Hi, a navy wants a tethered underwater vehicle for mine clearance, and I expect about four orders a year, each for a single customer. It swims ahead of the minehunter on its umbilical, finds an object by sonar, shows it to the pilot on camera, lays a charge and backs off. It has to hover and move sideways. Sensors will differ from order to order, so they must swap with hand tools.

It works to 300 m, sealed to IP68, and should reach 3 m/s in still water. The mass aim is 900 kg in air. It stows with the umbilical unplugged in 3.3 x 1.75 x 1.4 m, and unplugging must not open anything dry. The ship's umbilical is 24 mm thick, may not bend tighter than 170 mm radius, and brings 3 kV three-phase at 400 Hz, an earth and fibres. On board we need 25 kW on a 300 V thruster bus, to suit the customer's test sets. The charge weighs 50 kg in air and has its own float. Its lug fits a 24 mm gap and has a 16 mm hole and, 36 mm below that, a 10 mm one. It must never drop on deck. One crane hook lifts the lot, with snatches to 21 kN. Allow a 3 kN sideways knock at the feet, 2 kN of side pull on the umbilical's end fitting and 1 kN from a tag line at the stern.

Keep made parts under €120,000 a vehicle, and patterns and moulds for the whole type under €20,000. We have lathes, mills, a router, welding and paint. Nearby there are laminators, foundries, forges, plastic and rubber moulders, sheet-metal and laser shops, 3D printers, and board and cable assemblers.

# The design

**What the sea and the ship ask**

300 m of sea water is 1025 × 9.81 × 300 = 3.0 MPa. At 3 m/s the dynamic pressure is ½ × 1025 × 3² = 4.6 kPa. On a hull face of 1.50 × 0.61 m, with an assumed drag coefficient of 0.6, that makes 2.5 kN, before umbilical, ducts and lamps. The crane's 21 kN and the knock on the feet settle the frame.

**1. One dry housing in a flooded hull**

A sealed flat hull would need very heavy plate at 3 MPa. Several small bottles would multiply seals and connectors. I use one cylinder along the axis and let the flat hull flood. The rack sets its bore: its floor carries the 30 kVA transformer 140 mm below the axis, and the floor's lower corners reach a radius of 221 mm, so the bore is 452 mm.

The tube is 6061-T6, with 11 mm walls between stiffening rings. Without the rings, an 11 mm tube of this length, 1,862 mm, would buckle at about 2.6 × 69,000 × (11/463)^2.5 / (1,862/463) = 3.9 MPa, too close to the working 3.0. The rings raise this to an estimated 7.8 MPa, still to be tested. Hoop stress is 3.0 × 237/11 = 65 MPa. The girth weld lies in full 19 mm wall, because welding softens 6061. The A356 dome, 11 mm thick, sees 3.0 × 270/(2 × 11) = 37 MPa.

**2. Eight thrusters from one pod**

Four stern units push ahead, and their differences turn and pitch the vehicle. With an assumed thrust coefficient of 0.36, a 232 mm propeller at 1,800 rpm gives 0.36 × 1025 × 30² × 0.232⁴ = 0.96 kN, so four give 3.8 kN at rest. Two would give 1.9 kN, less than the drag. Four units set at 45° would also give sway, but only 2.7 kN ahead.

Two vertical tunnels give heave and roll. A through tunnel for sway would meet the housing, so each side has a short one that draws through the deck grilles and slots in the belly, and only the unit that blows outboard runs. Its nose clears the housing's nearest stiffening ring by 5 mm.

The stern units' mean line lies 21 mm above the hull's axis, so the upper pair runs about 5% slower to cancel the pitching moment, which leaves 3.7 kN.

**3. Oil in the pod, no gearbox**

A dry pod would put 3 MPa across a turning 25 mm seal. Oil behind a rolling diaphragm and a spring leaves only 0.1 to 0.2 bar. The motor drives the propeller directly. With an assumed torque coefficient of 0.029 the propeller takes 18 N m, against 20 rated and 32 peak; the tunnel units at 1,500 rpm take 12.5 against 14. The thrust of 0.96 kN is well inside the roughly 3.3 kN that one 6005 bearing bears axially.

The pylon's foot sees 0.96 kN × 420 mm = 403 N m, or 1.2 kN on each of the two M10 bolts in tension.

**4. The hook's path into the ribs**

The eye is 28 mm stainless rod on a plate with four M16 bolts. They pull on a yoke of 120 × 36 mm between two ribs. With the bolts' uneven places, the yoke's worst net section bends at 1.02 kN m / 19,000 mm³ = 54 MPa. Only 43 mm of rib remains above the housing's bore, so a 12.7 mm doubler bridges each of these two ribs.

**5. A skin that needs no mould**

A laminated hull would be smooth, but its moulds would use up the tooling money. The skin is 3 mm 5052-H32, cut flat and rolled only at the ends, on a welded frame that carries the threads. Panels, sonar, cameras and lamps come off with hexagon keys; the small sensors screw out on their own stems.

**6. Floating upright**

Foam fills the top of the hull and lead lies low on the skids. The weights move 250 mm each way in 50 mm steps. I estimate the centre of buoyancy only 57 mm above the centre of gravity. More would need more foam and lead, and mass is already over the aim.

**7. Skids and side plates in HDPE**

HDPE takes knocks without paint, but it grows far more than aluminium. Each side plate, cheek and skid is anchored at one round hole; its other holes to frame and stays are slots that let it grow from there, and those screws tighten on metal bushes or sleeves.

Bent stays brace each skid. The 3 kN knock at the sole becomes 4.5 kN at the stay bolts. If one 60 × 12.7 mm stay took it all, its knee would see 4.5 kN × 38 mm = 171 N m, or 106 MPa in bending and about 7 in thrust, under roughly 190 MPa yield.

**8. An umbilical that unplugs with the housing shut**

The flange on the dome holds a sealed socket. The umbilical's plug sits in a bolted neck, so neck and cable come away while the housing stays shut. A bend stiffener is specified to hold the cable to 190 mm radius. A side pull of 2 kN at the sleeve's end gives 2 kN × 245 mm = 490 N m at the neck's spigot, 61 MPa.

**9. Two locks on the charge**

A self-locking actuator draws a 16 mm pin. The pin rubs on the mount's lugs and on the charge's own, so friction at 0.3 asks 2 × 0.3 × 500 = 300 N of its 800. The 46 mm stroke leaves the pin's tip 2 mm inside the forward lug, clear of the 24 mm gap. The actuator has no supply until its switch, a console key and a 5 m depth switch all close. On deck a 10 mm ball lock pin, 36 mm below the first, holds the charge as well. Gap and spacing suit the charge's lug, but the 16 mm pin is drawn at the full size of its hole, so their tolerances must be settled with the navy.

**10. Sonar and cameras**

The sonar tilts from +30° to −90° on a self-locking worm. With 30 kg at an assumed 50 mm off the axis it needs 15 N m in air, against 30. The flow's moment at speed is still to be tested. One work camera tilts with the sonar and another watches the charge. Deck lamps and cameras are aimed by hand and clamped.

**11. Supply and cables**

The 300 V bus gives the thrusters 25 kW and the 24 V supply up to 0.6 kW, 85 A in all, so the rectifier is one of 100 A. At an assumed power factor of 0.95 this asks for 25.6/0.95 = 27 kVA. A 25 kVA transformer would give under 24 kW; with a tenth for losses and a poorer power factor, I use 30 kVA. The umbilical's plug and socket bear 6 A, for 30/(√3 × 3) = 5.8 A.

The higher frequency keeps the transformer small. With an assumed 1 T, 3 A/mm² and 30% copper in the windows, legs of 64 × 64 mm and windows of 50 × 125 mm carry 3.33 × 400 × 1 × 3 × 0.3 × 4,096 × 6,250/10⁹ = 31 kVA. That is roughly 40 kg of iron and copper, 342 × 253 × 114 mm over the windings, which leaves room in the case of 400 × 270 × 220 mm and its 72 kg. The copper loses about 0.2 kW and the iron, at an assumed 12 W/kg, 0.36 kW, within the 600 W specified. All eight motors at their ratings deliver 24 kW at the shafts, more than 25 kW at the bus with losses, so the pilot's demand is limited. The forward closure carries 23 wet connectors; the eight at 300 V have a larger shell, so no 24 V plug fits them. Cables run beside the housing through grommets in the ribs. The sonar's leads hang in loops long enough for the whole tilt.

**How four a year are made**

- Frame plates, ribs and skin: laser-cut 5052; beams and yoke are sawn from 6061. The frame's threads are tapped after welding, when it has stopped moving.
- Housing: turned tube. The seal face is finished after its band is welded on.
- Pods: turned 6061, with bearing seat and spigot in one chucking.
- Dome, pylons and horns: sand-cast A356. Dome and horns have machined faces; each pylon is welded between its foot and saddle.
- Propellers and lamp posts: investment-cast, then machined.
- Ducts: turned acetal. Side plates, cheeks and skids: routed HDPE.
- Bought: motors, bearings, seals, connectors, power units, sensors, actuator, foam and lead.

**Order of assembly and service**

1. Weld, tap and paint the frame; fit the tunnel thrusters.
2. Pass the large foam blocks in along the housing's empty bore.
3. Fit the rack to the closure, slide it into the housing, plug in the socket's tail and close the dome.
4. Slide the housing in from astern on two rails, 6 mm clear of the ribs; bolt it forward and clamp it aft.
5. Fit sonar, pylons and harness, then skin, stern pods, deck gear and skids.
6. Plug in the umbilical, bolt on its neck and trim in a tank.

For service, a pod's seal comes off behind its propeller with the motor still shut.

**Check against the brief**

- 300 m, IP68: to be tested; buckling and seals need a pressure test.
- 3 m/s: missed by estimate, and still to be tested. The 3.7 kN is thrust at rest and falls with speed; with 190 mm pitch, or 5.7 m/s at 1,800 rpm, roughly 3.7 × (1 − 3/5.7) = 1.8 kN is left against 2.5 kN of drag. Stern propellers and motors must be sized again for 3 m/s with umbilical, ducts and lamps in the drag, which may add mass; whether 25 kW is enough for that must be checked.
- Hover and sideways travel: to be tested in the tank.
- 900 kg: missed. The estimate is 1,046 kg with oil, cables and paint, before the new stern drive and the foam to float it. Will the navy take that sum, or what equipment may go?
- Stowage in 3.3 × 1.75 × 1.4 m: met, at 2.93 × 1.56 × 1.25 m with the neck off.
- Unplugging without opening anything dry: missed. The housing stays shut, as its socket bears 300 m open, but the dry contacts between plug and socket are bared. A wet-mate pair for 3 kV and fibres must replace them.
- Umbilical bend of 170 mm: not shown under load. The stiffener is specified for 190 mm; its maker must size it for the 2 kN side pull.
- 25 kW at 300 V: covered by the ratings on board, as long as the umbilical brings the current, but not yet shown as continuous power. The transformer's 30 kVA at an assumed power factor of 0.95 gives 28.5 kW, against 25.6 kW with the 24 V supply, and the rectifier bears 300 × 100 = 30 kW. The heat in the closed housing at full load must be worked out, then tested. At 30 kVA the umbilical carries 5.8 A: does the ship's bear that current?
- 50 kg charge, never dropped on deck: missed. The charge is locked twice only while the ball lock pin is in. Once that is drawn for the launch, only the actuator and its interlocks hold the charge; release under load is to be tested. That pin must be one that a lanyard frees from the ship once the vehicle is afloat, its line clear of the propellers. How to lock a charge that comes back, before it swings inboard, has to be worked out.
- 21 kN lift: to be proof-loaded. The yoke has margin, but the eye's bends carry moment as well as pull. Their stress, and that of the ribs and doublers over the bore, has to be calculated first.
- 3 kN knock: to be tested; the stays have margin, the HDPE round the bolts is unproven, and its pressure under the washers needs a sum.
- 2 kN side pull: to be tested as an assembly; the neck is at 61 MPa.
- 1 kN tag line: to be tested; an M10 eye in a lug welded to the side web is there for it, but a sideways pull pries at the thread, and that load is still to be calculated.
- Sensor changes with hand tools: met, by screws and plugs, but the Doppler log comes out through the bow, and the sonar head may have to come off first.
- Cost: not costed, so neither limit is shown. Made parts must be priced against €120,000 a vehicle, and patterns and moulds against €20,000, before release. One pod design used eight times, flat-cut skin and few casting patterns serve it. New stern propellers may add two patterns, and longer motors, for which the side tunnels have no room, a second motor tube and shaft.

The weak spots are mass and stiffness in pitch: by estimate, 50 N at the umbilical's sleeve tips the vehicle 9°. Whether the stern pairs can hold it level in the hover, against the umbilical's weight and drag, has to be worked out.

The new stern drive, the umbilical's wet-mate pair and the charge's lock for launch and recovery are not in the model that follows, and they hold up its release; the mass, the umbilical's current and the fit of the charge's pin wait for the navy's answer.

design.py (build123d, millimetres) builds the pieces and their assembly, and ends with product, the parts list, where each made piece names the folder of its shop programs. Part 1 of 6:

FILE: design.py
"""Tethered mine search and disposal ROV: x to starboard, y forward, z up, skids on z = 0."""
import functools
import math

from build123d import *


# ---------------------------------------------------------------- stock and standards
SKIN, THIN, WEB, FRAME, RIB, THICK, HEAVY, SLAB = 3.04, 4.76, 6.35, 7.94, 9.53, 12.7, 15.88, 19.05  # plate gauges
PITCH = {3: 0.5, 4: 0.7, 5: 0.8, 6: 1, 8: 1.25, 10: 1.5, 12: 1.75, 16: 2}  # ISO 261 coarse
CLEAR = {3: 3.4, 4: 4.5, 5: 5.5, 6: 6.6, 8: 9, 10: 11, 12: 13.5, 16: 17.5}  # ISO 273 medium
KEY = {3: 2.5, 4: 3, 5: 4, 6: 5, 8: 6, 10: 8, 12: 10}  # ISO 4762 sockets
CAP = {3: 5.5, 4: 7, 5: 8.5, 6: 10, 8: 13, 10: 16, 12: 18}  # ISO 4762 heads
BUTTON = {3: (5.7, 1.65, 2), 4: (7.6, 2.2, 2.5), 5: (9.5, 2.75, 3), 6: (10.5, 3.3, 4), 8: (14, 4.4, 5)}  # ISO 7380 head, height, socket
HEXAGON = {8: (13, 5.3), 10: (16, 6.4), 12: (18, 7.5), 16: (24, 10)}  # ISO 4017 flats, height
SERRATED = {6: (6.4, 11, 0.7), 8: (8.4, 15, 0.8), 10: (10.5, 18, 0.9)}  # DIN 6798 A, pressed flat; its teeth cut through paint and anodising
MARINE, BAR, CAST, A4, ACETAL = "aluminium 5052-H32", "aluminium 6061-T6", "aluminium A356", "stainless steel 316", "acetal (POM)"
SIDES = (-1, 1)  # port, starboard

# ---------------------------------------------------------------- hull
AXIS_Z, HALF_H, HALF_W = 660, 305, 750
DECK, BELLY = AXIS_Z + HALF_H, AXIS_Z - HALF_H
INNER_H = HALF_H - SKIN - FRAME  # half the height between the two frames
STERN_Y, BOW_Y = 450, 1800  # where the flat ends
SKIN_RUN = ((660, 32), (30, 0), (190, 46), (34, 0))  # round an end: (radius, angle) or (length, 0)
WEB_OUT = HALF_W - SLAB
WEB_IN = WEB_OUT - FRAME
PANEL_X, SPINE_X, SEAM = 729.5, 55, 2
SEAM_AFT, SEAM_MID, SEAM_FORE, SEAM_BOW, SEAM_BELLY = 488, 812, 1343, 1620, 700
RIB_Y = (STERN_Y, 905, 1290, BOW_Y - RIB)  # aft faces
CABLE_WAY, CABLE_WAY_D = (205, 228), 70  # through each rib
PLUG_WAY, BEACON_WAY, DRAIN_D = 25, 20, 14  # for a plug without its sleeve; under a beacon; under a pedestal
STERN_FORMERS, BOW_FORMERS = (345, 585, 700), (505, 700)
SLOT_FORMER_X, SLOT_FORMER_REACH = 420, 265  # a short former carries the inboard edge of each pylon slot
BEAM_W, BEAM_H, BEAM_WALL, BEAM_R, BEAM_OUT = 240, 64, 6, 8, 467
BEAM_X, BOW_BEAM_X = 290, 483  # inner ends
BOW_BEAM_WALL = 4  # it carries no thruster
SLOT_W, SLOT_END = 126, 302  # for a pylon
LOWER_SLOT_END = 355
NOTCH_START = 470  # along the stern fairing, from where it stands off the hump
HUMP_R, HUMP_TILT, HUMP_AFT, HUMP_FORE, HUMP_EDGE = 270, 4, -35, 446, 17
HUMP_SCREWS, BUFFER_D, BUFFER_L = (52, 453), 20, (30, 60)  # along the crown; each holds a rubber buffer over the housing
BAY_X, NOSE_Y, NOSE_R, NOSE_TURN, NOSE_LIP = 470, 2210, 150, 60, 30  # the sonar bay and the foredeck's nose
DECK_END, BELLY_END = 2160, 2020
WELL = ((628, 1385), (505, SEAM_BOW))  # slanted edge of a camera well
VENT = ((154, 1470), (237, 1712), (290, 1612), (234, 1493))
GRILLE_X, GRILLE_Y, SLATS, SLAT_H = (226, 426), (492, 766), 5, 55
GRILLE_RIM, GRILLE_HEAD = 16, 24  # the frame round a grille: at its sides, and forward
HATCH_Y, HATCH_W, HATCH_L = 1810, 160, 200
SIDE_PROUD, SIDE_EDGE = 7, 8
GROWTH = 0.0055  # HDPE against aluminium, 35 K to either side of the shop's 20 C
SLIP_BUSH, SLIP_SLOT, SLIP_ANCHOR = (10, 28, 4), 11, 10.4  # the plates slide in slots on bushes (shank, flange, its thickness)
CHEEK = ((1690, 35, 60), (1690, -304, 60), (1989, -304, 660), (2243, -145, 190), (2281, 35, 60))  # its foot on the side plate
CHEEK_T, CHEEK_LIP, CHEEK_SHOULDER, CHEEK_BLEND, CHEEK_SLOT = 31.75, 2, 44, 40, (1880, 36, -230, -25)
CHEEK_FLOOR, CHEEK_FLANGE, CHEEK_POCKET = 9, 20, 22  # its screws lie sunk
LUG_L, LUG_H, LUG_PROUD, LUG_GAP = 45, 36, 3, 7  # under each stern eye; the side plate slides round it
SHELF_Z = DECK - 85
MOUTH_D, MOUTH_OD, MOUTH_L, BELL_L, GUARD_DEPTH, GUARD_SEAT_D = 304, 312, 60, 54, 40, 15
LINER_D, LINER_WALL, THROAT_D, THROAT_L = 246, 7, 238, 10  # the throat is wider than the spider's seat, so that no weld stands in its way
VERTICAL_X, VERTICAL_Y, LATERAL_Y, LATERAL_Z = 535, 1072, 748, AXIS_Z - 25
VERTICAL_LINER, LATERAL_LINER = 2 * (HALF_H - SKIN - MOUTH_L), 190

# ---------------------------------------------------------------- thruster, in stations from the pod's nose
POD_D, POD_BORE, BORE_D = 120, 104, 236
CAP_END, FRONT_END, TUBE_END, TAIL_FACE, CARRIER_Z, TAIL_END = 44, 150, 315, 341, 358, 382
CAVITY_D, BOARD_Z, CAVITY_END, BOARD_D, BOARD_HOLES_R, BOARD_LEADS_R = 84, 108, 125, 83, 37.5, 28
SINK_D, SINK_LIFT, SINK_FOOT_D, FOIL = 83.8, 10, 6, (44, 22, 0.2)  # the inverter's heat sink
POWER_MODULE, MODULE_PINS = (44.4, 22, 5.4), (42, 12.6)  # SDIP-25L: its body, and the length and place of each row of pins
MODULE_HOLES = ((-19.65, 0.85), (19.65, 0.85))  # SDIP-25L
POWER_PINS = (-20.5, -15.8, -11.1, -6.4, 0.1, 6.6, 11.3, 16, 20.7)  # along one of the rows
LINK_CAPACITOR, LINK_PADS = (36.5, 31.5, 22), (-25.3, -14.9, 4.8)  # its body; x, y and pitch of its pads
SHAFT_SEATS = (17.01, 25.01, 24.98)  # ground: both bearing seats m5, and the seal's land
FILL_Z, CONNECTOR_Z, SADDLE_SCREWS_Z = 62, 90, (136, 328)
FRONT_SPIGOT_END, TUBE_SCREW_Z, FRONT_BEARING_Z = 174, 158, 161
RELIEF_D, RELIEF_END, RELIEF_LEAD = 106, 162.5, 3  # the front O-ring passes the screw holes without touching them
STACK_Z, STACK_L, STATOR_BORE, ROTOR_D, ROTOR_BORE = 189, 110, 66, 64, 30
BEARING_Z, BEARING_W, SEAL_SEAT_Z, SEAL_SEAT_L = 319, 12, 370, 7
SEAL_ROOM_D, CARRIER_D, CARRIER_SPIGOT, CARRIER_RING_Z, CARRIER_SCREWS_R, CARRIER_GRIP, CARRIER_POCKET_D = 42, 50, 9, 351.5, 31, 17, 8.5
CARRIER_FLOOR = CARRIER_Z - CARRIER_SPIGOT - 0.5
HUB_Z, HUB_L, HUB_D, SEAT_D, KEY_Z, KEY_L, CONE_L = 384, 48, 60, 20, 407, 32, 20
CONE_PILOT, CONE_SEAT = 1.5, HUB_Z + HUB_L + 9
PROP_D, PROP_PITCH, BLADES, BLADE_ROOT_R = 232, 190, 4, 2
BLADE = ((24, 40, 11), (50, 66, 8.5), (80, 92, 5.5), (118, 84, 3))  # radius, chord, thickness
SPIDER_ARMS, SPIDER_ARM_W, SPIDER_CLEARANCE, TAIL_PILOT_D = (60, 180, 300), 13, 0.2, 80
DUCT_Z, DUCT_D, UPPER_DUCT_L, LOWER_DUCT_L, DUCT_EXIT_D, DUCT_LIP_D = 321, 284, 205, 150, 258, 278
GUARD_R, GUARD_ROLL, GUARD_ROD, GUARD_RING_R, RING_ROD, SPOKES = 123.5, 15, 5, 36, 4.5, 6
EYE_FLAT, EYE_END = 14, 5  # a rod's end is pressed flat and pierced for its screw
STERN_X, UPPER_Z, LOWER_Z, UPPER_NOSE, LOWER_NOSE = 500, AXIS_Z + 452, AXIS_Z - 410, 236, 371
VERTICAL_NOSE, LATERAL_NOSE = AXIS_Z + 222, 250
SADDLE_W, SADDLE_T, SADDLE_R, SADDLE_X, SADDLE_Z = 100, 35, 30, 71, (30, 340)
SADDLE_WAYS = ((FILL_Z, 18.5), (CONNECTOR_Z, 32))  # over the fill plug, and for the plug that lies inside the pylon
PYLON_L, PYLON_Z, PYLON_EDGE_R, PYLON_WALL = 204, ((36, 316), (36, 282)), 24, 5  # its chord on the foot, and its stations on the upper and the lower pod
PYLON_ROWS = ((0, 116, 0), (0.35, 110, 0.2), (0.7, 94, 0.55), (1, 88, 1))  # share of the height, width, share of the way from the foot's chord to the pod's
HAND_HOLE, CABLE_SLOT, PYLON_CABLE_WAYS = (130, 36, 80, 40), (70, 34), ((100, 125, 0), (171, 212, 90))  # station, drop and size; the cable leaves under the skin
FOOT_Y, FOOT_W, FOOT_L, FOOT_WAY = 110, 140, 216, (160, 30)
FOOT_BOLTS, FOOT_DOWELS = (57, 84), 32
CRUSH_D, CRUSH_WALL = 20, 4
FOOT_Z = BEAM_H / 2 + THICK

# ---------------------------------------------------------------- pressure housing
HOUSING_D, HOUSING_WAIST, HOUSING_BORE, HOUSING_SEAT, TUBE_L = 490, 474, 452, 454, 931
AFT_BAYS, FORE_BAYS = ((60, 280), (410, 868)), ((260, 430), (480, 880))  # turned down between stiffening rings: it works at 30 bar and buckles at 78
BACKING_D, BACKING_L, ROOT_FACE, WELD_BEVEL = 460, 8, 1.5, 9.5  # girth weld: a V of 70 degrees down to a lip that centres and backs it
CLOSURE_FLANGE, CLOSURE_SPIGOT, CLOSURE_SCREWS_R, CLOSURE_BOLTS_R = 20, 32, 236, 208
HOUSING_FORE = RIB_Y[3] - CLOSURE_FLANGE
HOUSING_AFT = HOUSING_FORE - 2 * TUBE_L
BAND_L, BAND_T, DOME_PILOT = 50, 25, 4
BAND_GAP = 1.5  # the dome seats on the tube, never on the band
DOME_Y = HOUSING_AFT + DOME_PILOT  # the dome's rim face
DOME_R, DOME_WALL, DOME_MOUTH_R, DOME_POLE, DOME_BOSS, DOME_PORT_D = 270, 11, 226, 250, 220, 120
DOME_SCREWS_R, DOME_POCKET_D, DOME_POCKET_Z, DOME_RINGS_R, PLUG_ANGLE = 256, 17, 45, (232.5, 240), 37
DOME_GROOVE, DOME_PLUG_FLAT = (4.4, 2.7), 1.8
DOME_PLUG_THREAD, DOME_PLUG_PITCH, DOME_PLUG_L = 16, 1.5, 20  # the thread that ISO 9974 gives a hexagon of 22
DOME_PLUG_WALL = 20  # with a pad cast on its inside
BONDED_BORE, BONDED_RING_BORE, BONDED_D, BONDED_T = 16.7, 19, 24, 1.5  # the plug's bonded seal
DOME_PLUG_RELIEF = (6.85, DOME_PLUG_THREAD / 2, -BONDED_T - 2, 2)  # root, crest, start and width of the groove in which the plug's thread runs out
PORT_LEAD = (1.5, 2.6)  # leads the O-ring into the dome
FLANGE_D, FLANGE_T, FLANGE_SCREWS_R = 200, 10, 84
FLANGE_SPIGOT, FLANGE_RING_Z, NECK_PILOT_D, NECK_PILOT, SOCKET_THREAD = 20, -14, 60, 3, 30
NECK_D, NECK_BULB, NECK_COLLAR_D, NECK_COLLAR, NECK_BOLTS_R, NECK_GRIP, NECK_L, SLEEVE_L, SLEEVE_D = 130, 36, 76, 62, 51, 26, 245, 245, 54
NECK_SINK_D = 22.5  # the neck is too tall for the mill, so its screws are countersunk on the drill press
TENON_D, TENON_L, TENON_GROOVE, SET_SCREW_IN, UMBILICAL_WAY, UMBILICAL_D = 45, 70, (41, 7), 56, 25, 24  # at both ends of the sleeve
SOCKET_END, PENETRATOR_D, PENETRATOR_END, PENETRATOR_NOSE, PENETRATOR_TIP, PENETRATOR_RING_Z = 30, 44, 80, 28, 8, 16  # from the flange's face
STIFFENER_D, STIFFENER_LEAD, STIFFENER_R, STIFFENER_TURN, STIFFENER_RUN = 52, 40, 190, 60, 250
RIB_BORE, SLIDE_ANGLE, SLIDE_RAIL, SLIDE_STRIP = HOUSING_D + 12, 30, (20, 25), (33, 16, 6)  # the housing slides in and lies on two capped rails
SLIDE_START, SLIDE_RAMP, STRIP_SCREW_Y, STRIP_SINK, STRIP_GAP = 385, 30, 95, 1, 10  # one screw holds each strip, and it grows forward from there
GUIDE_D, GUIDE_THREAD, GUIDE_L, GUIDE_ANGLE = 12, (8, 16), 28, 22.5  # two tapered pins, screwed into the closure, find the front rib
PAD_T, PAD_ARC = 3, 70  # rubber under the keeper
KEEPER_X, KEEPER_R, KEEPER_RISE, KEEPER_SQUEEZE, KEEPER_SCREW, DOUBLER_X = 148, 262, 30, 0.3, (130, 236), 160
RACK_Z, RACK_W, RACK_L, RACK_CRADLES = -140, 330, 1700, (126, 556, 990, 1436)
RACK_R, HOOP_W, SHOE_D, SHOE_T, SHOE_ANGLE, SHOE_PLAY = 222, 26, 30, 12, 35, 1.5  # only the shoes touch the bore; the upper ones have play
RACK_END = HOUSING_FORE - CLOSURE_SPIGOT
CONTROL_AT, CONTROL_SIZE, CONTROL_LIFT = (88, 1535), (130, 160), 10
CONTROL_HOLES = [(x, y) for x in (-60, 60) for y in (-75, 0, 75)] + [(0, 36), (0, -56)]
CONTROL_OUTLETS = [side * 27 + 7 * (k - 3) for side in SIDES for k in range(7)]  # along its forward edge
CONTROL_PLUGS = {"supply": (-38, -68), "computer": (44, -72), "contactor": (-48, -14), "stop": (-48, 10), "monitor": (-48, 24), "trip": (-57, -30), "thrusters": (55, 14),
                 "bow leak": (-57, -42), "stern leak": (-57, -52), "log": (55, -12), "altimeter": (55, -24), "depth": (55, -36), "rotator": (55, -48),
                 "arm": (3, -71), "depth switch": (16, -71), "release": (30, -71)}
PORTS_R, DEPTH_SWITCH_AT = (128, 72, 165), (0, 165)  # circles of connectors on the closure
THRUSTER_PORTS = (105, 75, -135, -45, 135, 45, -105, -75)  # angles from starboard on the middle circle, in the order of the pods
OUTLET_PORTS = {  # circle and angle, in the order of the control board's outlets
    "port lamp": (0, 165), "port camera": (0, -165), "stbd lamp": (0, 15), "stbd camera": (0, -15), "depth": (1, 22.5), "strobe": (1, 112.5), "responder": (1, 67.5),
    "bow camera": (1, 157.5), "sonar": (1, -157.5), "log": (1, -112.5), "altimeter": (1, -67.5), "rotator": (1, -22.5), "tilt camera": (2, 180), "belly camera": (2, 0)}
POWER_SHELL, SIGNAL_SHELL = 25, 20  # no 24 V plug goes on a 300 V socket
FAN, FAN_AT, FAN_SCREWS, EARTH_AT = (120, 38), (-10, 920), ((-45, 0), (45, 0)), (105, 95)
LEAK_PROBES, PROBE_TONGUE = ((-38, 1690), (0, -190)), 60  # at the lowest point of each end; a tongue of the rack reaches into the dome
UNITS = {  # x, y, width, length, height, thread
    "Transformer": (-10, 1210, 270, 400, 220, 10), "Rectifier": (0, 700, 260, 260, 150, 6), "Contactor unit": (-70, 1540, 160, 170, 170, 6),
    "Converter": (-75, 440, 130, 190, 70, 5), "Computer": (80, 440, 130, 190, 90, 5), "Multiplexer": (-75, 215, 130, 170, 50, 5), "Inertial unit": (80, 215, 130, 150, 130, 5),
    "Terminal box": (-20, 80, 170, 70, 110, 5), "Insulation monitor": (110, 905, 70, 110, 75, 5), "Brake chopper": (-118, 905, 70, 110, 75, 5)}
BUS_CORE_D, BUS_PITCH, BUS_RISE = 10, 16, 140  # single cores of 25 mm2 between the power units, the pitch of their terminals, and their height over the axis

# ---------------------------------------------------------------- deck gear
EYE_Y, EYE_SPAN, EYE_ROD, EYE_H, EYE_BOLTS = 1045, 174, 28, 204, (38, 105)
EYE_KNEE, EYE_TURN, EYE_CROWN = 90, 34, 42
EYE_PLATE, PLINTH, PLINTH_R, YOKE = (112, 256), (130, 274, 38), 4, (120, 36)
DEPTH_SENSOR_Y, SPINE_END, COVER_Y, COVER = 1352, 1500, 1476, (62, 38)
LAMP_X, LAMP_Z, LAMP_D, LAMP_L, LAMP_PIVOT, LAMP_FLAT = 467, DECK + 132, 170, 135, 70, 76
LAMP_WINDOW_D, LAMP_SEAT, LAMP_FLOOR, LAMP_CONNECTOR_Z = 140, 22, 62, 42
FIN_PITCH, FIN_SLOT, FIN_SLOTS, FIN_FLOOR = 19, 11, 6, 102
POST_X, POST_Y, POST_D, POST_BEND, POST_FOOT_D, POST_FOOT = 318, 1680, 48, 30, 100, 10
POST_FLANGE_D, POST_FACE = 78, 47
POST_SCREW_SEAT, NECK_SPIGOT = 5, (28, 4)
CAMERA_D, CAMERA_BACK_D, CAMERA_L, CAMERA_PIVOT, CAMERA_FLAT, CAMERA_CONNECTOR_Z = 112, 92, 200, 140, 39, 55
CAMERA_WINDOW_D, CAMERA_SEAT, CAMERA_FLOOR = 86, 18, 105
SIDE_CAMERA, BOW_CAMERA, PEDESTAL_FOOT_D, PEDESTAL_FOOT = (636, 1505, DECK + 125), (0, 2100, DECK + 123), 122, 10
KNUCKLE_R, KNUCKLE_RISE, KNUCKLE_NECK_D, KNUCKLE_STEM_D, SWIVEL_R = 48, 74, 47, 72, 39
KNUCKLE_GAP, KNUCKLE_SEAT, CAMERA_GRIP, HEAD_WAY = 1.5, 30, 12, 19
BEACON_X, BEACON_Y = 140, 1855
STROBE, RESPONDER = (52, 76, 105, 93), (60, 88, 153, 107)  # stem, cup, height, cage's height
CAGE_WIRE, CAGE_HOLE, CAGE_SINK, CAGE_INSET = 5, 5.8, 12, 7  # ISO 273 coarse
RAIL_D, RAIL_X, RAIL_Y, RAIL_LEG, RAIL_R, RAIL_TURN, RAIL_RUN = 25, 452, 1960, 395, 150, 78, 55
RAIL_SCREWS_Y, HORN_ANODE = (1995, 2130), (548, 2234)
HORN_BOND = (RAIL_X, RAIL_Y - 14)  # the screw that joins a horn's anode to the frame
HORN_T, HORN_EDGE, HORN_PAD_X = 30, 13, 482  # a round-edged bar; inboard of that line it is milled flat, to lie between deck and guard
HORN = ((432, RAIL_Y - 30, 15), (512, RAIL_Y - 30, 30), (512, 2180, 25), (579, 2238, 35), (579, 2388, 120), (617, 2545, 14), (587, 2552, 14), (552, 2412, 100), (514, 2335, 25), (534, 2244, 14), (470, 2190, 20), (432, 2190, 15))

# ---------------------------------------------------------------- under the skin, all
TILT_Y, TILT_Z, TILT_RANGE = 2200, AXIS_Z - 20, (-90, 30)
SONAR, CRADLE_X, CRADLE_W, CRADLE_BACK = (520, 210, 180), 310, 130, 110
DRIVE_FLANGE_D, DRIVE_SCREWS_R, ARM_SCREWS_R, TRUNNION_D = 150, 63, 28, 30
CRADLE_CLIPS, WEB_CLIPS = ((-170, 0), (-260, -42)), ((1985, 70), (1970, 30))  # P-clips at each end of the loops to sonar and tilt camera
LOOP_SAGS, LOOP_BACK = ((-350, -40), (-370, -80)), 130  # the lowest point of each loop, which hangs with length for the whole tilt
CLIP_D, CLIP_AXIS, CLIP_SCREW = 10, 7.3, 13
WORK_CAMERA, WORK_GLAND, WORK_SCREWS, WORK_PLATE_W = (70, 160), (50, 25), ((-22, 0), (22, 0)), 80  # one tilts with the sonar, one watches the charge
TILT_CAMERA_DROP, BRACKET_AT, BRACKET_FOOT, BRACKET_SCREWS, BRACKET_SEAT = 130, (170, 1856), 58, ((-25, -40), (25, -40)), 102
BRACKET_RUN, BELLY_CAMERA_WAY = ((10 + WEB, 60), (125, 0)), (262, 1885)  # it looks aft and 30 degrees down
SKID_X, SKID_Y, SKID_T, ANGLE, ANGLE_L = 333, 1312, 31.75, (60, 6), 1040
SKID_SLEEVE, SKID_SLOT, ANODE_WAY = (14, 2.5), 15, 30
STAYS_Y, STAY_W, STAY_SLOPE, STAY_BEND = (870, 1330, 1585), 60, 36, 32
STAY_TOE, STAY_BOLT_Z, STAY_KNEE, STAY_SCREW_X, STAY_END, STAY_HOLES = 92, 110, 148, 668, 690, (-16, 16)
SKID_HEEL, SKID_TOE, SKID_WINDOWS, SKID_WINDOW_Z = 610, 1790, ((935, 1265), (1395, 1520), (1650, 1745)), (125, 265)  # the lower ducts stay clear up to 10 degrees stern down
PAYLOAD_BAR, LOG_Y, ALTIMETER_X = (140, 400, SLAB), 1915, 330
PIN_D, PIN_DROP, PIN_REACH, PIN_HEAD, RELEASE_STROKE = 16, 40, 68, (24, 10), 46  # the payload hangs on this pin by its own lug
RELEASE_GAP, RELEASE_LUG_W, RELEASE_BUSH_D, RELEASE_NOSE, RELEASE_WAY = 24, 50, 18, 36, (-160, 1400)
HANDLING_D, HANDLING_DROP, HANDLING_L = 10, 36, 70  # a second pin through lugs and charge; it is pulled by hand at the launch
RELEASE_CASE, RELEASE_WALL, RELEASE_FOOT, RELEASE_BOLTS = (48, 140), 14, (76, 8), (31, 45)
FLOAT_LOW, FLOAT_HIGH, FLOAT_STEP = -95, 290, 218  # from the axis: foam fills the top of the hull and the lead lies in the skids' soles, so that it floats upright
WING_Y, WING_T, WING_CORNER, WAIST_T, WAIST_GROOVE = (1304, 1786), 223, 45, 242, (1545, 1610)  # the cut corner clears a cheek's screw; the groove passes the cables of lamp and camera
WING_FLOAT = ((WING_Y[0], FLOAT_LOW, 6), (WING_Y[1], FLOAT_LOW, -WING_CORNER), (WING_Y[1], FLOAT_HIGH, 6), (WAIST_GROOVE[1], FLOAT_HIGH, 6), (WAIST_GROOVE[1], FLOAT_STEP, 6), (WING_Y[0], FLOAT_STEP, 6))
WAIST_FLOAT = (WING_FLOAT[0], (WING_Y[1], FLOAT_LOW, 6), *WING_FLOAT[2:5], (WAIST_GROOVE[0], FLOAT_STEP, 6), (WAIST_GROOVE[0], FLOAT_HIGH, 6), (WING_Y[0], FLOAT_HIGH, 6))
END_FLOAT, END_T = ((26, 60, 6), (412, 60, 10), (357, 158, 30), (192, 238, 30), (26, 270, 20)), 148
TUNNEL_FLOAT, TUNNEL_T, KEY_WAY = (565, 900, 150, FLOAT_HIGH, 6), 248, 30  # a key passes through it to the side thruster's top screw
INNER_FLOAT, INNER_T, AFT_FLOAT, AFT_T = (251, 515, FLOAT_LOW, FLOAT_HIGH, 6), 315, (260, 670, FLOAT_LOW, 248, 6), 95
FLANK_FLOAT, FLANK_T, STERN_FLOAT, STERN_T = (555, 720, -138, 138, 6), INNER_H - FLOAT_LOW, (356, 571, FLOAT_LOW, 286, 6), 105
TUNNEL_ROOM = ((0, -HALF_H), (131, -HALF_H), (131, 240), (162, 285), (162, HALF_H), (0, HALF_H))  # inner and flank floats close round the vertical tunnel
BOW_FLOAT, BOW_T = ((100, 1995, 6), (250, 1995, 6), (250, 1806, 6), (465, 1806, 6), (465, 2205, 6), (100, 2205, 6)), 155
WING_RODS, END_RODS, TUNNEL_RODS = ((1350, 100), (1700, 100)), ((125, 228), (235, 130)), ((640, 215), (850, 215))
RIB_RODS, STERN_RODS, FLANK_RODS, BOW_RODS = ((282, 140), (345, 215)), ((400, 240), (500, 240)), ((690, -112), (690, 112)), ((155, 2085), (405, 2085), (380, 1835))
BALLAST, BALLAST_AT, BALLAST_BOLTS, TRIM_PITCH, TRIM_HOLES = (40, 490, 68), (1200, 45), (-125, 125), 50, 16  # the weights move 250 each way


# ================================================================ sketching and hole helpers
def outline(*corners):
    """A face through corners (u, v). A third number breaks that corner: + a radius, - a chamfer."""
    points, runs = [Vector(*c[:2]) for c in corners], []
    for k, corner in enumerate(corners):
        here, size = points[k], corner[2] if len(corner) > 2 else 0
        back, on = (points[k - 1] - here).normalized(), (points[(k + 1) % len(points)] - here).normalized()
        half = math.radians(back.get_angle(on)) / 2
        reach = size / math.tan(half) if size > 0 else -size
        crown = here + (back + on).normalized() * (size / math.sin(half) - size) if size > 0 else None
        runs.append((here + back * reach, crown, here + on * reach))
    edges = []
    for (start, crown, end), following in zip(runs, runs[1:] + runs[:1]):
        if (end - start).length > 1e-6:
            edges.append(Edge.make_three_point_arc(start, crown, end) if crown else Edge.make_line(start, end))
        if (following[0] - end).length > 1e-6:
            edges.append(Edge.make_line(end, following[0]))
    face = Face(Wire(edges))
    return face if face.normal_at().Z > 0 else -face


def half_section(*corners):
    """The (radius, z) section of a turned piece."""
    return Plane.XZ * outline(*corners)


def window(u0, u1, v0, v1, radius=20):
    u0, u1 = sorted((u0, u1))
    return outline((u0, v0, radius), (u1, v0, radius), (u1, v1, radius), (u0, v1, radius))


def oval(width, v0, v1, radius):
    """A streamlined face from v0 to v1: two flanks that run into round edges of that radius."""
    half, reach = width / 2, (v1 - v0) / 2 - radius
    flank = (half**2 + reach**2 - radius**2) / (2 * (half - radius))
    u, v = radius * (flank - half) / (flank - radius), reach * flank / (flank - radius)
    arcs = [((u, -v), (half, 0), (u, v)), ((u, v), (0, reach + radius), (-u, v))]
    return Face(Wire([Edge.make_three_point_arc(*[(s * x, s * y + (v0 + v1) / 2) for x, y in arc]) for s in (1, -1) for arc in arcs]))


def sector(start, end, reach=900):
    return outline((0, 0), *[circle_of(reach, 1, angle)[0] for angle in (start, (start + end) / 2, end)])


def flipped(corners, side):
    return [(side * c[0], *c[1:]) for c in corners]


def symmetric(*corners):
    """The face whose starboard half runs through corners."""
    return outline(*corners, *flipped(corners[::-1], -1))


def both(points):
    return [p for side in SIDES for p in flipped(points, side)]


def corners_of(u, v):
    return [(a * u, b * v) for a in SIDES for b in SIDES]


def seat(origin, way, x_dir=None):
    """A place on a face, its z pointing out of the work."""
    return Plane(origin, x_dir=x_dir, z_dir=way).location


def on_face(points, z, way=1):
    return [seat((u, v, z), (0, 0, way), (1, 0, 0)) for u, v in points]


def circle_of(radius, count, start=0):
    turns = [math.radians(start + 360 * k / count) for k in range(count)]
    return [(radius * math.cos(t), radius * math.sin(t)) for t in turns]


def radial(radius, z, *angles):
    return [Rot(0, 0, angle) * seat((radius, 0, z), (1, 0, 0), (0, 0, 1)) for angle in angles]


def lifted(places, height):
    return [at * Pos(0, 0, height) for at in places]


def each(frames, places):
    return [frame * at for frame in frames for at in places]


def drilled(places, diameter, depth, above=0):
    with Locations(*lifted(places, above)):
        Cylinder(diameter / 2, depth + above, align=(Align.CENTER, Align.CENTER, Align.MAX), mode=Mode.SUBTRACT)


def tapped(places, size, depth, above=0):
    """A blind thread, its core hole three pitches deeper."""
    drilled(places, size, depth, above)
    drilled(places, round(size - PITCH[size], 1), depth + 3 * PITCH[size])


def pierced(points, diameter):
    with Locations(*points):
        Circle(diameter / 2, mode=Mode.SUBTRACT)


def slotted(points, anchor, width, mode=Mode.SUBTRACT):
    """Slots that point at the anchor, each as long as the HDPE's growth from there asks."""
    for point in points:
        reach = Vector(point) - Vector(anchor)
        with Locations(point):
            SlotCenterToCenter(2 * math.ceil(GROWTH * reach.length), width, math.degrees(math.atan2(reach.Y, reach.X)), mode=mode)


def groove(root, crest, z, width):
    return [(crest, z), (root, z), (root, z + width), (crest, z + width)]


def along(run, height, distance, depth=0):
    """(u, z, angle) at that distance along a run of arcs and straights that leaves a flat at that height, depth under its surface."""
    u, z, turn = 0, height, 0
    for size, angle in run:
        length = min(distance, size * math.radians(angle) if angle else size)
        if angle:
            end = turn + length / size
            u, z, turn = u + size * (math.sin(end) - math.sin(turn)), z + size * (math.cos(end) - math.cos(turn)), end
        else:
            u, z = u + length * math.cos(turn), z - length * math.sin(turn)
        distance -= length
    return u - depth * math.sin(turn), z - depth * math.cos(turn), turn


def knots(run):
    marks = [0]
    for size, angle in run:
        marks.append(marks[-1] + (size * math.radians(angle) if angle else size))
    return marks


def run_edges(run, height, depth):
    marks = knots(run)
    spans = [[along(run, height, s, depth)[:2] for s in (a, (a + b) / 2, b)] for a, b in zip(marks, marks[1:])]
    return [Edge.make_three_point_arc(*span) if angle else Edge.make_line(span[0], span[2]) for span, (_, angle) in zip(spans, run)]


def sheet_section(run, height, flat, gauge=SKIN):
    """A rolled panel in section, with that much flat before the run."""
    outer, inner = run_edges(run, height, 0), run_edges(run, height, gauge)
    land = [(0, height), (-flat, height), (-flat, height - gauge), (0, height - gauge)]
    return Face(Wire([*outer, Edge.make_line(outer[-1] @ 1, inner[-1] @ 1), *inner, *[Edge.make_line(a, b) for a, b in zip(land, land[1:])]]))


def hull_end(depth):
    """One rounded end of the hull's side outline, open at u = 0."""
    upper = run_edges(SKIN_RUN, HALF_H, depth)
    end = upper[-1] @ 1
    tip = Edge.make_tangent_arc(end, upper[-1] % 1, (end.X, -end.Y))
    return [*upper, tip, *[edge.mirror(Plane.XZ) for edge in upper]]


def upward(face):
    return face if face.normal_at().Z > 0 else -face


def hull_side(depth):
    """The hull seen from the side, in (y, z from the axis)."""
    ends = [Pos(BOW_Y, 0) * e for e in hull_end(depth)] + [Pos(STERN_Y, 0) * e.mirror(Plane.YZ) for e in hull_end(depth)]
    flats = [Edge.make_line((STERN_Y, way * (HALF_H - depth)), (BOW_Y, way * (HALF_H - depth))) for way in SIDES]
    return upward(Face(Wire(ends + flats)))


# ================================================================ where things stand
HULL = Pos(0, 0, AXIS_Z)
FLIP = (HULL, HULL * Rot(0, 180, 0))  # deck side, belly side
ABEAM = Plane.YZ.location  # a plate drawn in (y, z), its thickness toward starboard
ATHWART = seat((0, 0, 0), (0, -1, 0), (1, 0, 0))  # a plate drawn in (x, z), its thickness aft
STERN_END = Pos(0, STERN_Y, 0) * seat((0, 0, 0), (-1, 0, 0), (0, -1, 0))  # (u, z, -x)
BOW_END = Pos(0, BOW_Y, 0) * ABEAM  # (u, z, x)
MARKS = knots(SKIN_RUN)
LANDS = ((MARKS[1] + MARKS[2]) / 2, (MARKS[3] + MARKS[4]) / 2)
FORMER_SCREWS = (200, 300, LANDS[1])  # along the skin


def skin_seat(distance, across, depth=0, way=1):
    u, z, turn = along(SKIN_RUN, HALF_H, distance, depth)
    return seat((u, way * z, across), (math.sin(turn), way * math.cos(turn), 0), (0, 0, 1))


UPPER_PODS = [seat((s * STERN_X, UPPER_NOSE, UPPER_Z), (0, -1, 0), (0, 0, -1)) for s in SIDES]
LOWER_PODS = [seat((s * STERN_X, LOWER_NOSE, LOWER_Z), (0, -1, 0), (0, 0, 1)) for s in SIDES]
VERTICAL_PODS = [seat((s * VERTICAL_X, VERTICAL_Y, VERTICAL_NOSE), (0, 0, -1), (0, 1, 0)) for s in SIDES]
LATERAL_PODS = [seat((s * LATERAL_NOSE, LATERAL_Y, LATERAL_Z), (s, 0, 0), (0, 0, -1)) for s in SIDES]
STERN_PODS = UPPER_PODS + LOWER_PODS
PODS = STERN_PODS + VERTICAL_PODS + LATERAL_PODS
POD_NAMES = [f"{side} {place}" for place in ("upper", "lower", "vertical", "lateral") for side in ("port", "starboard")]
LEFT_HANDED = (0, 3, 4, 6)
CAP_SCREWS = on_face(circle_of(52.3, 4, 45), 30, -1)
BOARD_SCREWS = on_face(circle_of(BOARD_HOLES_R, 3, 60), BOARD_Z - 1.6, -1)
TUBE_SCREWS = radial(POD_D / 2 - 0.3, TUBE_SCREW_Z, *SPIDER_ARMS)
TAIL_SCREWS = on_face(circle_of(55.4, 4, 45), TUBE_END + 14)
CARRIER_SCREWS = on_face(circle_of(CARRIER_SCREWS_R, 3, 60), CARRIER_Z + CARRIER_GRIP)
SPIDER_HOLES = circle_of(50, 3, 60)
STRUT_SCREWS = radial(LINER_D / 2, TAIL_FACE + HEAVY / 2, *SPIDER_ARMS)
DUCT_SCREW_R = DUCT_D / 2 - 0.3
DUCT_SCREWS = radial(DUCT_SCREW_R, TAIL_FACE + HEAVY / 2, *SPIDER_ARMS)
FILL_PORT, POD_PORT, LINER_PORT = radial(58, FILL_Z, 0), radial(57, CONNECTOR_Z, 0), radial(LINER_D / 2, CONNECTOR_Z, 0)
SADDLE_SCREWS = [at for z in SADDLE_SCREWS_Z for at in radial(SADDLE_X, z, 0)]
GUARD_HOLES = circle_of(GUARD_R, SPOKES)
DUCT_EXITS = [pod * Pos(0, 0, DUCT_Z + length) * Rot(0, 0, 90 - GUARD_ROLL) for pods, length in ((UPPER_PODS, UPPER_DUCT_L), (LOWER_PODS, LOWER_DUCT_L)) for pod in pods]
MOUTHS = [seat((s * VERTICAL_X, VERTICAL_Y, AXIS_Z + way * (HALF_H - SKIN)), (0, 0, way), (1, 0, 0)) * Rot(0, 0, -GUARD_ROLL) for s in SIDES for way in SIDES]
MOUTHS += [seat((s * WEB_OUT, LATERAL_Y, LATERAL_Z), (s, 0, 0), (0, 1, 0)) for s in SIDES]
GUARD_SEATS = DUCT_EXITS + lifted(MOUTHS, -GUARD_DEPTH)
FEET = [flip * Pos(s * STERN_X * way, FOOT_Y, BEAM_H / 2) for flip, way in zip(FLIP, (1, -1)) for s in SIDES]
PYLON_TOPS = [(nose - FOOT_Y, abs(z - AXIS_Z) - SADDLE_X - FOOT_Z) for nose, z in ((UPPER_NOSE, UPPER_Z), (LOWER_NOSE, LOWER_Z))]

AFT_PANEL_SCREWS = [(x, y) for x in (105, 480, 588, 700) for y in (512, 790)] + [(x, y) for x in (197, 455, 710) for y in (580, 715)]
MOUTH_SCREWS = [(VERTICAL_X + u, VERTICAL_Y + v) for u, v in circle_of(172, 6)]
MID_PANEL_SCREWS = [(x, y) for x in (105, 292, 408, 530, 636) for y in (835, 1318)] + [(710, 985), (710, 1160), *MOUTH_SCREWS]
FOREDECK_SCREWS = both([(x, 1368) for x in (105, 248, 370, 490, 600)] + [(x, 1755) for x in (111, 164, 217)] + [(88, 1505), (430, 1640), (440, 1840), (95, 1950), (95, 2040), (260, 2140)])
SPINE_SCREWS, COVER_SCREWS = [(0, 474), (0, 812)], both([(20, 0)])
HATCH_SCREWS = corners_of(HATCH_W / 2 - 12, HATCH_L / 2 - 12)
STERN_FLAT_SCREWS = [(x, 470) for x in (105, 240, 366, 488, 614)]
BOW_FLAT_SCREWS = [(706, 1650), (600, 1779)]
BELLY_AFT_SCREWS = both([(x, y) for x in (140, 420, 706) for y in (506, 682)])
BELLY_SCREWS = both([(140, 718), (420, 718), (706, 718), (706, 1000), (706, 1300), (706, 1590), (480, 1310), (110, 1310), (440, 1782), (440, 2000), (150, 2000)])
SIDE_SCREWS = [(y, way * 262) for y in (520, 1000, 1400) for way in SIDES] + [(60, 0), (1780, 262), (2150, 90)]
SIDE_ANCHOR = SIDE_SCREWS[3]  # the one hole in which the plate can't slide
CHEEK_SCREWS = [(1775, -70), (1775, -255), (2130, -100)]  # the first is the cheek's anchor
SKID_SCREWS = [(SKID_X - SKID_T / 2 - 34, SKID_Y + k * 466) for k in (-1, 0, 1)]
SKID_BOLTS, ANODES_Y = (-440, -200, 0, 200, 440), (-320, 320)  # the middle bolt is the skid's anchor
STAY_BOLTS_Y = [y + shift for y in STAYS_Y for shift in STAY_HOLES]
STAY_SCREWS = [(STAY_SCREW_X, y) for y in STAY_BOLTS_Y]
PAYLOAD_SCREWS, PAYLOAD_THREADS = corners_of(50, 175), corners_of(50, 100)  # the threads take the payload's sway pads
RELEASE_SCREWS = [(x, RELEASE_NOSE + RELEASE_CASE[1] / 2 + y) for x, y in corners_of(*RELEASE_BOLTS)]
PAYLOAD = Pos(0, EYE_Y, BELLY - PAYLOAD_BAR[2])
RELEASE = PAYLOAD * Pos(0, RELEASE_NOSE, -PIN_DROP) * ATHWART
POST_SCREWS, PEDESTAL_SCREWS, BEACON_SCREWS = circle_of(38, 4, 45), corners_of(52, 14), circle_of(37, 3, 90)
LOG_SCREWS, RAIL_HOLES = circle_of(74, 4, 45), both([(RAIL_X, y) for y in RAIL_SCREWS_Y])
END_ROD_HOLES = [(y + way * u, z) for y, way in ((STERN_Y, -1), (BOW_Y, 1)) for u, z in END_RODS]
RIB_THREADS = both([*RIB_RODS, *STERN_RODS, KEEPER_SCREW])

POSTS = [Pos(s * POST_X, POST_Y, DECK) for s in SIDES]
LAMPS = [seat((s * LAMP_X, POST_Y + LAMP_PIVOT, LAMP_Z), (0, -1, 0), (0, 0, -1)) for s in SIDES]
PEDESTALS = [Pos(s * SIDE_CAMERA[0], SIDE_CAMERA[1], SHELF_Z + RIB) for s in SIDES] + [Pos(*BOW_CAMERA[:2], DECK)]
CAMERA_AXES = [(s * SIDE_CAMERA[0], *SIDE_CAMERA[1:]) for s in SIDES] + [BOW_CAMERA]
CAMERAS = [seat((x, y + CAMERA_PIVOT, z), (0, -1, 0), (0, 0, -1)) for x, y, z in CAMERA_AXES]
CAMERA_PORT, LAMP_PORT = radial(CAMERA_D / 2 - 3, CAMERA_CONNECTOR_Z, 0), radial(LAMP_D / 2 - 3, LAMP_CONNECTOR_Z, 0)
BOW_CAMERA_WAY = (0, BOW_CAMERA[1] + CAMERA_PIVOT - CAMERA_CONNECTOR_Z)
MODULE_SCREWS = [(0, -26), (0, 26)]
BEACONS = [Pos(s * BEACON_X, BEACON_Y, DECK) for s in SIDES]
EYE_SEAT = Pos(0, EYE_Y, DECK - SKIN + PLINTH[2])

DOME = seat((0, DOME_Y, AXIS_Z), (0, -1, 0), (1, 0, 0))
CLOSURE = seat((0, RIB_Y[3], AXIS_Z), (0, 1, 0), (-1, 0, 0))
FLANGE = DOME * Pos(0, 0, DOME_POLE)
NECK = FLANGE * Pos(0, 0, FLANGE_T)
DOME_SCREWS, FLANGE_SCREWS, NECK_BOLTS = circle_of(DOME_SCREWS_R, 8, 22.5), circle_of(FLANGE_SCREWS_R, 8), circle_of(NECK_BOLTS_R, 4, 45)
DOME_PORT = [Rot(-(90 - PLUG_ANGLE), 0, 0) * Pos(0, 0, DOME_R - DOME_PLUG_FLAT)]
CLOSURE_SCREWS, CLOSURE_BOLTS = circle_of(CLOSURE_SCREWS_R, 12, 15), circle_of(CLOSURE_BOLTS_R, 8)
POWER_PORTS = {name: circle_of(PORTS_R[0], 1, angle)[0] for name, angle in zip(POD_NAMES, THRUSTER_PORTS)}  # (x, z from the axis)
SIGNAL_PORTS = {name: circle_of(PORTS_R[k], 1, angle)[0] for name, (k, angle) in OUTLET_PORTS.items()} | {"release": (0, 0)}
PORTS = POWER_PORTS | SIGNAL_PORTS | {"depth switch": DEPTH_SWITCH_AT}
GUIDE_PINS = both(circle_of(CLOSURE_BOLTS_R, 1, GUIDE_ANGLE))
SLIDE_R, SLIDE_L = HOUSING_D / 2 + SLIDE_STRIP[2], RIB_Y[3] - SLIDE_START  # the rails' tops, from the axis
RACK = Pos(0, 0, AXIS_Z + RACK_Z)
RACK_SCREWS = [(-75, -178), (0, -190), (75, -178)]
LOWER_SHOES = both(circle_of((HOUSING_BORE - SHOE_D) / 2, 1, SHOE_ANGLE - 90))
UPPER_SHOES = both(circle_of((HOUSING_BORE - SHOE_D) / 2 - SHOE_PLAY, 1, 90 - SHOE_ANGLE))
TILT = Pos(0, TILT_Y, TILT_Z)
TILT_ENDS = [TILT * seat((s * BAY_X, 0, 0), (-s, 0, 0), (0, 1, 0)) for s in SIDES]  # on the bow webs, z inboard
ARM_FACES = [TILT * seat((s * CRADLE_X, 0, 0), (s, 0, 0), (0, 1, 0)) for s in SIDES]
DRIVE_SCREWS, ARM_SCREWS, SONAR_SCREWS = circle_of(DRIVE_SCREWS_R, 4, 45), circle_of(ARM_SCREWS_R, 4, 45), corners_of(200, 40)


def unit_screws(name):
    _, _, width, length, _, size = UNITS[name]
    spots = corners_of(width / 2 - 20, length / 2 - 20)
    return spots if size > 5 else spots[::3]


def moved(points, x, y):
    return [(x + u, y + v) for u, v in points]


def deck_threads():
    """Thread size: places, in the deck frame."""
    m5 = both(AFT_PANEL_SCREWS + MID_PANEL_SCREWS + STERN_FLAT_SCREWS + BOW_FLAT_SCREWS) + FOREDECK_SCREWS + SPINE_SCREWS
    m5 += moved(HATCH_SCREWS, 0, HATCH_Y) + moved(COVER_SCREWS, 0, COVER_Y) + both(moved(BEACON_SCREWS, BEACON_X, BEACON_Y))
    return {5: m5, 6: both([*moved(POST_SCREWS, POST_X, POST_Y), HORN_BOND]) + moved(PEDESTAL_SCREWS, *BOW_CAMERA[:2]), 8: RAIL_HOLES + both([*BOW_RODS, *moved(FLANK_RODS, 0, VERTICAL_Y)]), 16: [(0, DEPTH_SENSOR_Y)]}

def belly_threads():
    return {5: BELLY_AFT_SCREWS + BELLY_SCREWS + both(STERN_FLAT_SCREWS + BOW_FLAT_SCREWS), 6: moved(BRACKET_SCREWS, *BRACKET_AT),
            8: both(STAY_SCREWS) + moved(PAYLOAD_SCREWS, 0, EYE_Y), 10: both(SKID_SCREWS), 16: [(ALTIMETER_X, LOG_Y)]}


def make_deck_frame():
    with BuildPart() as frame:
        with BuildSketch():
            add(symmetric((WEB_IN, STERN_Y), (WEB_IN, SEAM_FORE - 2), (WELL[0][0] - 3, SEAM_FORE - 2), (WELL[0][0] - 3, WELL[0][1] - 2), (WELL[1][0] - 5, SEAM_BOW + 2), (WEB_IN, SEAM_BOW + 2), (WEB_IN, BOW_Y), (BAY_X, BOW_Y), (BAY_X, DECK_END)))
            add([window(-85, 85, 530, 770), window(-55, 55, HATCH_Y - 75, HATCH_Y + 75)], mode=Mode.SUBTRACT)
            for side in SIDES:
                add(window(side * GRILLE_X[0], side * GRILLE_X[1], *GRILLE_Y, 0), mode=Mode.SUBTRACT)
                add([window(side * a, side * b, c, d) for a, b, c, d in ((468, 688, 532, 770), (125, 345, 935, 1272), (200, 425, 1865, 2060), (125, 186, 530, 770))], mode=Mode.SUBTRACT)
                add(outline(*flipped([(112, 1392, 15), (575, 1392, 15), (462, 1608, 15), (296, 1616, 15), (246, 1732, 15), (112, 1732, 15)], side)), mode=Mode.SUBTRACT)
            pierced(both([(VERTICAL_X, VERTICAL_Y)]), MOUTH_OD + 0.4)
            pierced(both([(BEACON_X, BEACON_Y)]), BEACON_WAY)
            pierced([BOW_CAMERA[:2]], DRAIN_D)
            pierced(moved(corners_of(*EYE_BOLTS), 0, EYE_Y), CLEAR[16])
            for size, spots in deck_threads().items():
                pierced(spots, size)
        extrude(amount=FRAME)
    return frame.part


def make_belly_frame():
    with BuildPart() as frame:
        with BuildSketch():
            add(symmetric((WEB_IN, STERN_Y), (WEB_IN, BOW_Y), (BAY_X, BOW_Y), (BAY_X, BELLY_END)))
            add([window(-688, 688, 524, 664), window(-185, 185, 1330, 1765), window(-240, 240, 736, 845)], mode=Mode.SUBTRACT)
            for side in SIDES:
                add([window(side * a, side * b, c, d, r) for a, b, c, d, r in ((325, 625, 736, 885, 20), (120, 362, 922, 1272, 6), (215, 625, 1335, 1755, 20), (125, 290, 1835, 1980, 20))], mode=Mode.SUBTRACT)
            pierced(both([(VERTICAL_X, VERTICAL_Y)]), MOUTH_OD + 0.4)
            pierced([(0, LOG_Y)], 126)
            pierced(moved(LOG_SCREWS, 0, LOG_Y), CLEAR[6])
            for size, spots in belly_threads().items():
                pierced(spots, size)
        extrude(amount=FRAME)
    return frame.part


def rib_sketch(bore):
    with BuildSketch() as web:
        Rectangle(2 * WEB_IN, 2 * INNER_H)
        pierced([(0, 0)], bore)
        pierced(corners_of(*CABLE_WAY), CABLE_WAY_D)
        for side in SIDES:
            add([window(side * 375, side * 690, -260, 205, 40), window(side * 292, side * 345, -110, 110, 25), window(side * 265, side * 345, -255, -145, 25)], mode=Mode.SUBTRACT)
    return web.sketch


def make_rib():
    (width, depth), (cap, legs, wall) = SLIDE_RAIL, SLIDE_STRIP
    step = -SLIDE_R - legs + wall - 4
    notch = symmetric((cap / 2 + 4, -HOUSING_WAIST / 2), (cap / 2 + 4, step, 3), (width / 2 + 0.2, step), (width / 2 + 0.2, -SLIDE_R - depth))
    with BuildPart() as rib:
        extrude(rib_sketch(RIB_BORE), RIB)
        for side in SIDES:
            extrude(Rot(0, 0, side * SLIDE_ANGLE) * notch, RIB, mode=Mode.SUBTRACT)
        drilled(on_face(RIB_THREADS, RIB), 8, RIB)
    return rib.part


SLIDE_LEAD_IN = Plane((0, 0, -SLIDE_RAIL[1]), z_dir=(0, math.sin(math.radians(SLIDE_RAMP)), -math.cos(math.radians(SLIDE_RAMP))))
STRIP_SCREW, STRIP_SINK_D = Pos(0, STRIP_SCREW_Y, SLIDE_STRIP[2] - STRIP_SINK), 2.24 * 5 + 2 * STRIP_SINK


def make_slide_rail():
    """It runs along y through the ribs, with a ramp at its aft end."""
    width, depth = SLIDE_RAIL
    with BuildPart() as rail:
        Box(width, SLIDE_L, depth, align=(Align.CENTER, Align.MIN, Align.MAX))
        split(bisect_by=SLIDE_LEAD_IN, keep=Keep.TOP)
        tapped(on_face([(0, STRIP_SCREW_Y)], 0), 5, 14)
    return rail.part


def make_slide_strip():
    width, height, wall = SLIDE_STRIP
    with BuildPart() as strip:
        with BuildSketch(Plane.XZ):
            add(window(-width / 2, width / 2, wall - height, wall, 0))
            add(window(wall - width / 2, width / 2 - wall, -height, 0, 0), mode=Mode.SUBTRACT)
        extrude(amount=STRIP_GAP - SLIDE_L)
        split(bisect_by=SLIDE_LEAD_IN, keep=Keep.TOP)
        with Locations((0, STRIP_SCREW_Y, wall)):
            CounterSinkHole(CLEAR[5] / 2, STRIP_SINK_D / 2, wall, 90)
    return strip.part


def make_rib_doubler():
    """It bridges the housing's bore where the yoke pulls on a rib."""
    with BuildPart() as doubler:
        with BuildSketch():
            add(window(-DOUBLER_X, DOUBLER_X, 0, INNER_H, 0))
            pierced([(0, 0)], RIB_BORE + 2)
        extrude(amount=THICK)
    return doubler.part


KEEPER_BORE_R = HOUSING_D / 2 + PAD_T - KEEPER_SQUEEZE


def make_saddle_keeper():
    """It holds the housing down on its rails at the aft rib."""
    with BuildPart() as keeper:
        with BuildSketch():
            with Locations((0, KEEPER_RISE)):
                Circle(KEEPER_R)
            add(window(-KEEPER_X, KEEPER_X, 0, HALF_H, 0), mode=Mode.INTERSECT)
            Circle(KEEPER_BORE_R, mode=Mode.SUBTRACT)
            pierced(both([KEEPER_SCREW]), CLEAR[10])  # wide, so that it is pressed on the rubber before it is tightened
        extrude(amount=RIB)
    return keeper.part


def make_front_rib():
    with BuildPart() as rib:
        extrude(rib_sketch(2 * CLOSURE_BOLTS_R - 44), RIB)
        drilled(on_face(CLOSURE_BOLTS, RIB), CLEAR[10], RIB)
        drilled(on_face(CLOSURE_SCREWS, RIB), 20, RIB)  # for the heads
        drilled(on_face(GUIDE_PINS, RIB), GUIDE_D + 0.5, RIB)
    return rib.part


def make_side_web():
    with BuildPart() as web:
        with BuildSketch():
            add(hull_side(SKIN))
            add([window(*w, 40) for w in ((110, 215, -150, -55), (240, 430, -205, 205), (930, 1275, -240, 240), (1385, 1665, -130, 195), (1460, 1755, -272, -175), (1820, 2010, -185, 185), (475, 575, -235, 235))], mode=Mode.SUBTRACT)
            pierced([(LATERAL_Y, LATERAL_Z - AXIS_Z)], MOUTH_OD + 0.4)
            pierced(SIDE_SCREWS + CHEEK_SCREWS, 6)
            pierced([*WING_RODS, *END_ROD_HOLES, *TUNNEL_RODS], 8)
        extrude(amount=FRAME)
    return web.part


NOSE_RUN = ((NOSE_R, NOSE_TURN), (NOSE_LIP, 0))


def make_bow_web():
    nose = [Pos(NOSE_Y, 0) * edge for edge in run_edges(NOSE_RUN, HALF_H, SKIN)]
    top, front = HALF_H - SKIN, nose[-1] @ 1
    rest = [front, (front.X, -130), (BELLY_END + 100, -top), (BOW_Y, -top), (BOW_Y, top), (NOSE_Y, top)]
    with BuildPart() as web:
        with BuildSketch():
            add(upward(Face(Wire(nose + [Edge.make_line(a, b) for a, b in zip(rest, rest[1:])]))))
            add(outline((1850, -230, 40), (2070, -230, 40), (2070, 5, 20), (1945, 5, 20), (1945, 105, 20), (2070, 105, 20), (2070, 240, 40), (1850, 240, 40)), mode=Mode.SUBTRACT)  # a tongue carries the cable clips
            add(window(2100, 2270, 100, 240, 40), mode=Mode.SUBTRACT)
            pierced(moved(DRIVE_SCREWS, TILT_Y, TILT_Z - AXIS_Z), 8)
            pierced(moved(WEB_CLIPS, 0, CLIP_SCREW + TILT_Z - AXIS_Z), 5)
        extrude(amount=RIB)
    return web.part


FORMER_WINDOW = ((195, 243, 30), (362, 163, 30), (425, 56, 12))  # the corners that follow the skin


def make_former():
    top, half = HALF_H - SKIN, ((22, 276, 20), *FORMER_WINDOW, (204, 56, 20))
    with BuildPart() as former:
        with BuildSketch():
            add(upward(Face(Wire([*hull_end(SKIN), Edge.make_line((0, -top), (0, top))]))))
            add(window(BEAM_OUT - BEAM_W, BEAM_OUT + 20, -BEAM_H / 2 - 0.1, BEAM_H / 2 + 0.1, 0), mode=Mode.SUBTRACT)
            add(outline(*half, *[(u, -z, radius) for u, z, radius in half[::-1]]), mode=Mode.SUBTRACT)
        extrude(amount=THICK / 2, both=True)
        tapped([skin_seat(s, 0, SKIN, way) for s in FORMER_SCREWS for way in SIDES], 5, 10, 1)
    return former.part


def make_slot_former():
    """It stands on the stern beam."""
    top = HALF_H - SKIN
    with BuildPart() as former:
        with BuildSketch():
            add(upward(Face(Wire([*hull_end(SKIN), Edge.make_line((0, -top), (0, top))]))))
            add(window(SLOT_FORMER_REACH, 2 * BEAM_OUT, BEAM_H / 2, HALF_H, 0), mode=Mode.INTERSECT)
            add(outline((FORMER_WINDOW[0][0], 0), *FORMER_WINDOW, (FORMER_WINDOW[-1][0], 0)), mode=Mode.SUBTRACT)
        extrude(amount=THICK / 2, both=True)
        tapped([skin_seat(s, 0, SKIN) for s in FORMER_SCREWS[1:]], 5, 10, 1)
    return former.part


def beam(length, wall=BEAM_WALL):
    with BuildPart() as tube:
        with BuildSketch(Plane.YZ):
            RectangleRounded(BEAM_W, BEAM_H, BEAM_R)
            RectangleRounded(BEAM_W - 2 * wall, BEAM_H - 2 * wall, BEAM_R - wall, mode=Mode.SUBTRACT)
        extrude(amount=length)
    return tube.part


BEAM_Y = STERN_Y - BEAM_OUT + BEAM_W / 2


def make_stern_beam():
    with BuildPart() as part:
        add(beam(WEB_IN - BEAM_X))
        middle = (STERN_X - BEAM_X, FOOT_Y - BEAM_Y)
        drilled(on_face(moved([*corners_of(*FOOT_BOLTS), (0, 0)], *middle), BEAM_H / 2), CRUSH_D, BEAM_H)  # the middle one floods the pylons
        drilled(on_face(moved(both([(FOOT_DOWELS, 0)]), *middle), BEAM_H / 2), 8, BEAM_H)
    return part.part


def make_crush_sleeve():
    with BuildPart() as sleeve:
        with BuildSketch():
            Circle(CRUSH_D / 2)
            Circle(CRUSH_D / 2 - CRUSH_WALL, mode=Mode.SUBTRACT)
        extrude(amount=-BEAM_H)
    return sleeve.part


def make_bow_beam():
    return beam(WEB_IN - BOW_BEAM_X, BOW_BEAM_WALL)


def make_yoke():
    with BuildPart() as yoke:
        with BuildSketch():
            add(window(-YOKE[0] / 2, YOKE[0] / 2, RIB_Y[1] + RIB - EYE_Y, RIB_Y[2] - EYE_Y, 0))
            pierced(corners_of(*EYE_BOLTS), 16)
        extrude(amount=-YOKE[1])
    return yoke.part


def make_camera_shelf():
    with BuildPart() as shelf:
        with BuildSketch():
            add(window(SIDE_CAMERA[0] - WEB_IN, WEB_IN - SIDE_CAMERA[0], RIB_Y[2] + RIB - SIDE_CAMERA[1], 66, 0))
            pierced(PEDESTAL_SCREWS, 6)
            pierced([(0, 0)], DRAIN_D)
        extrude(amount=RIB)
    return shelf.part
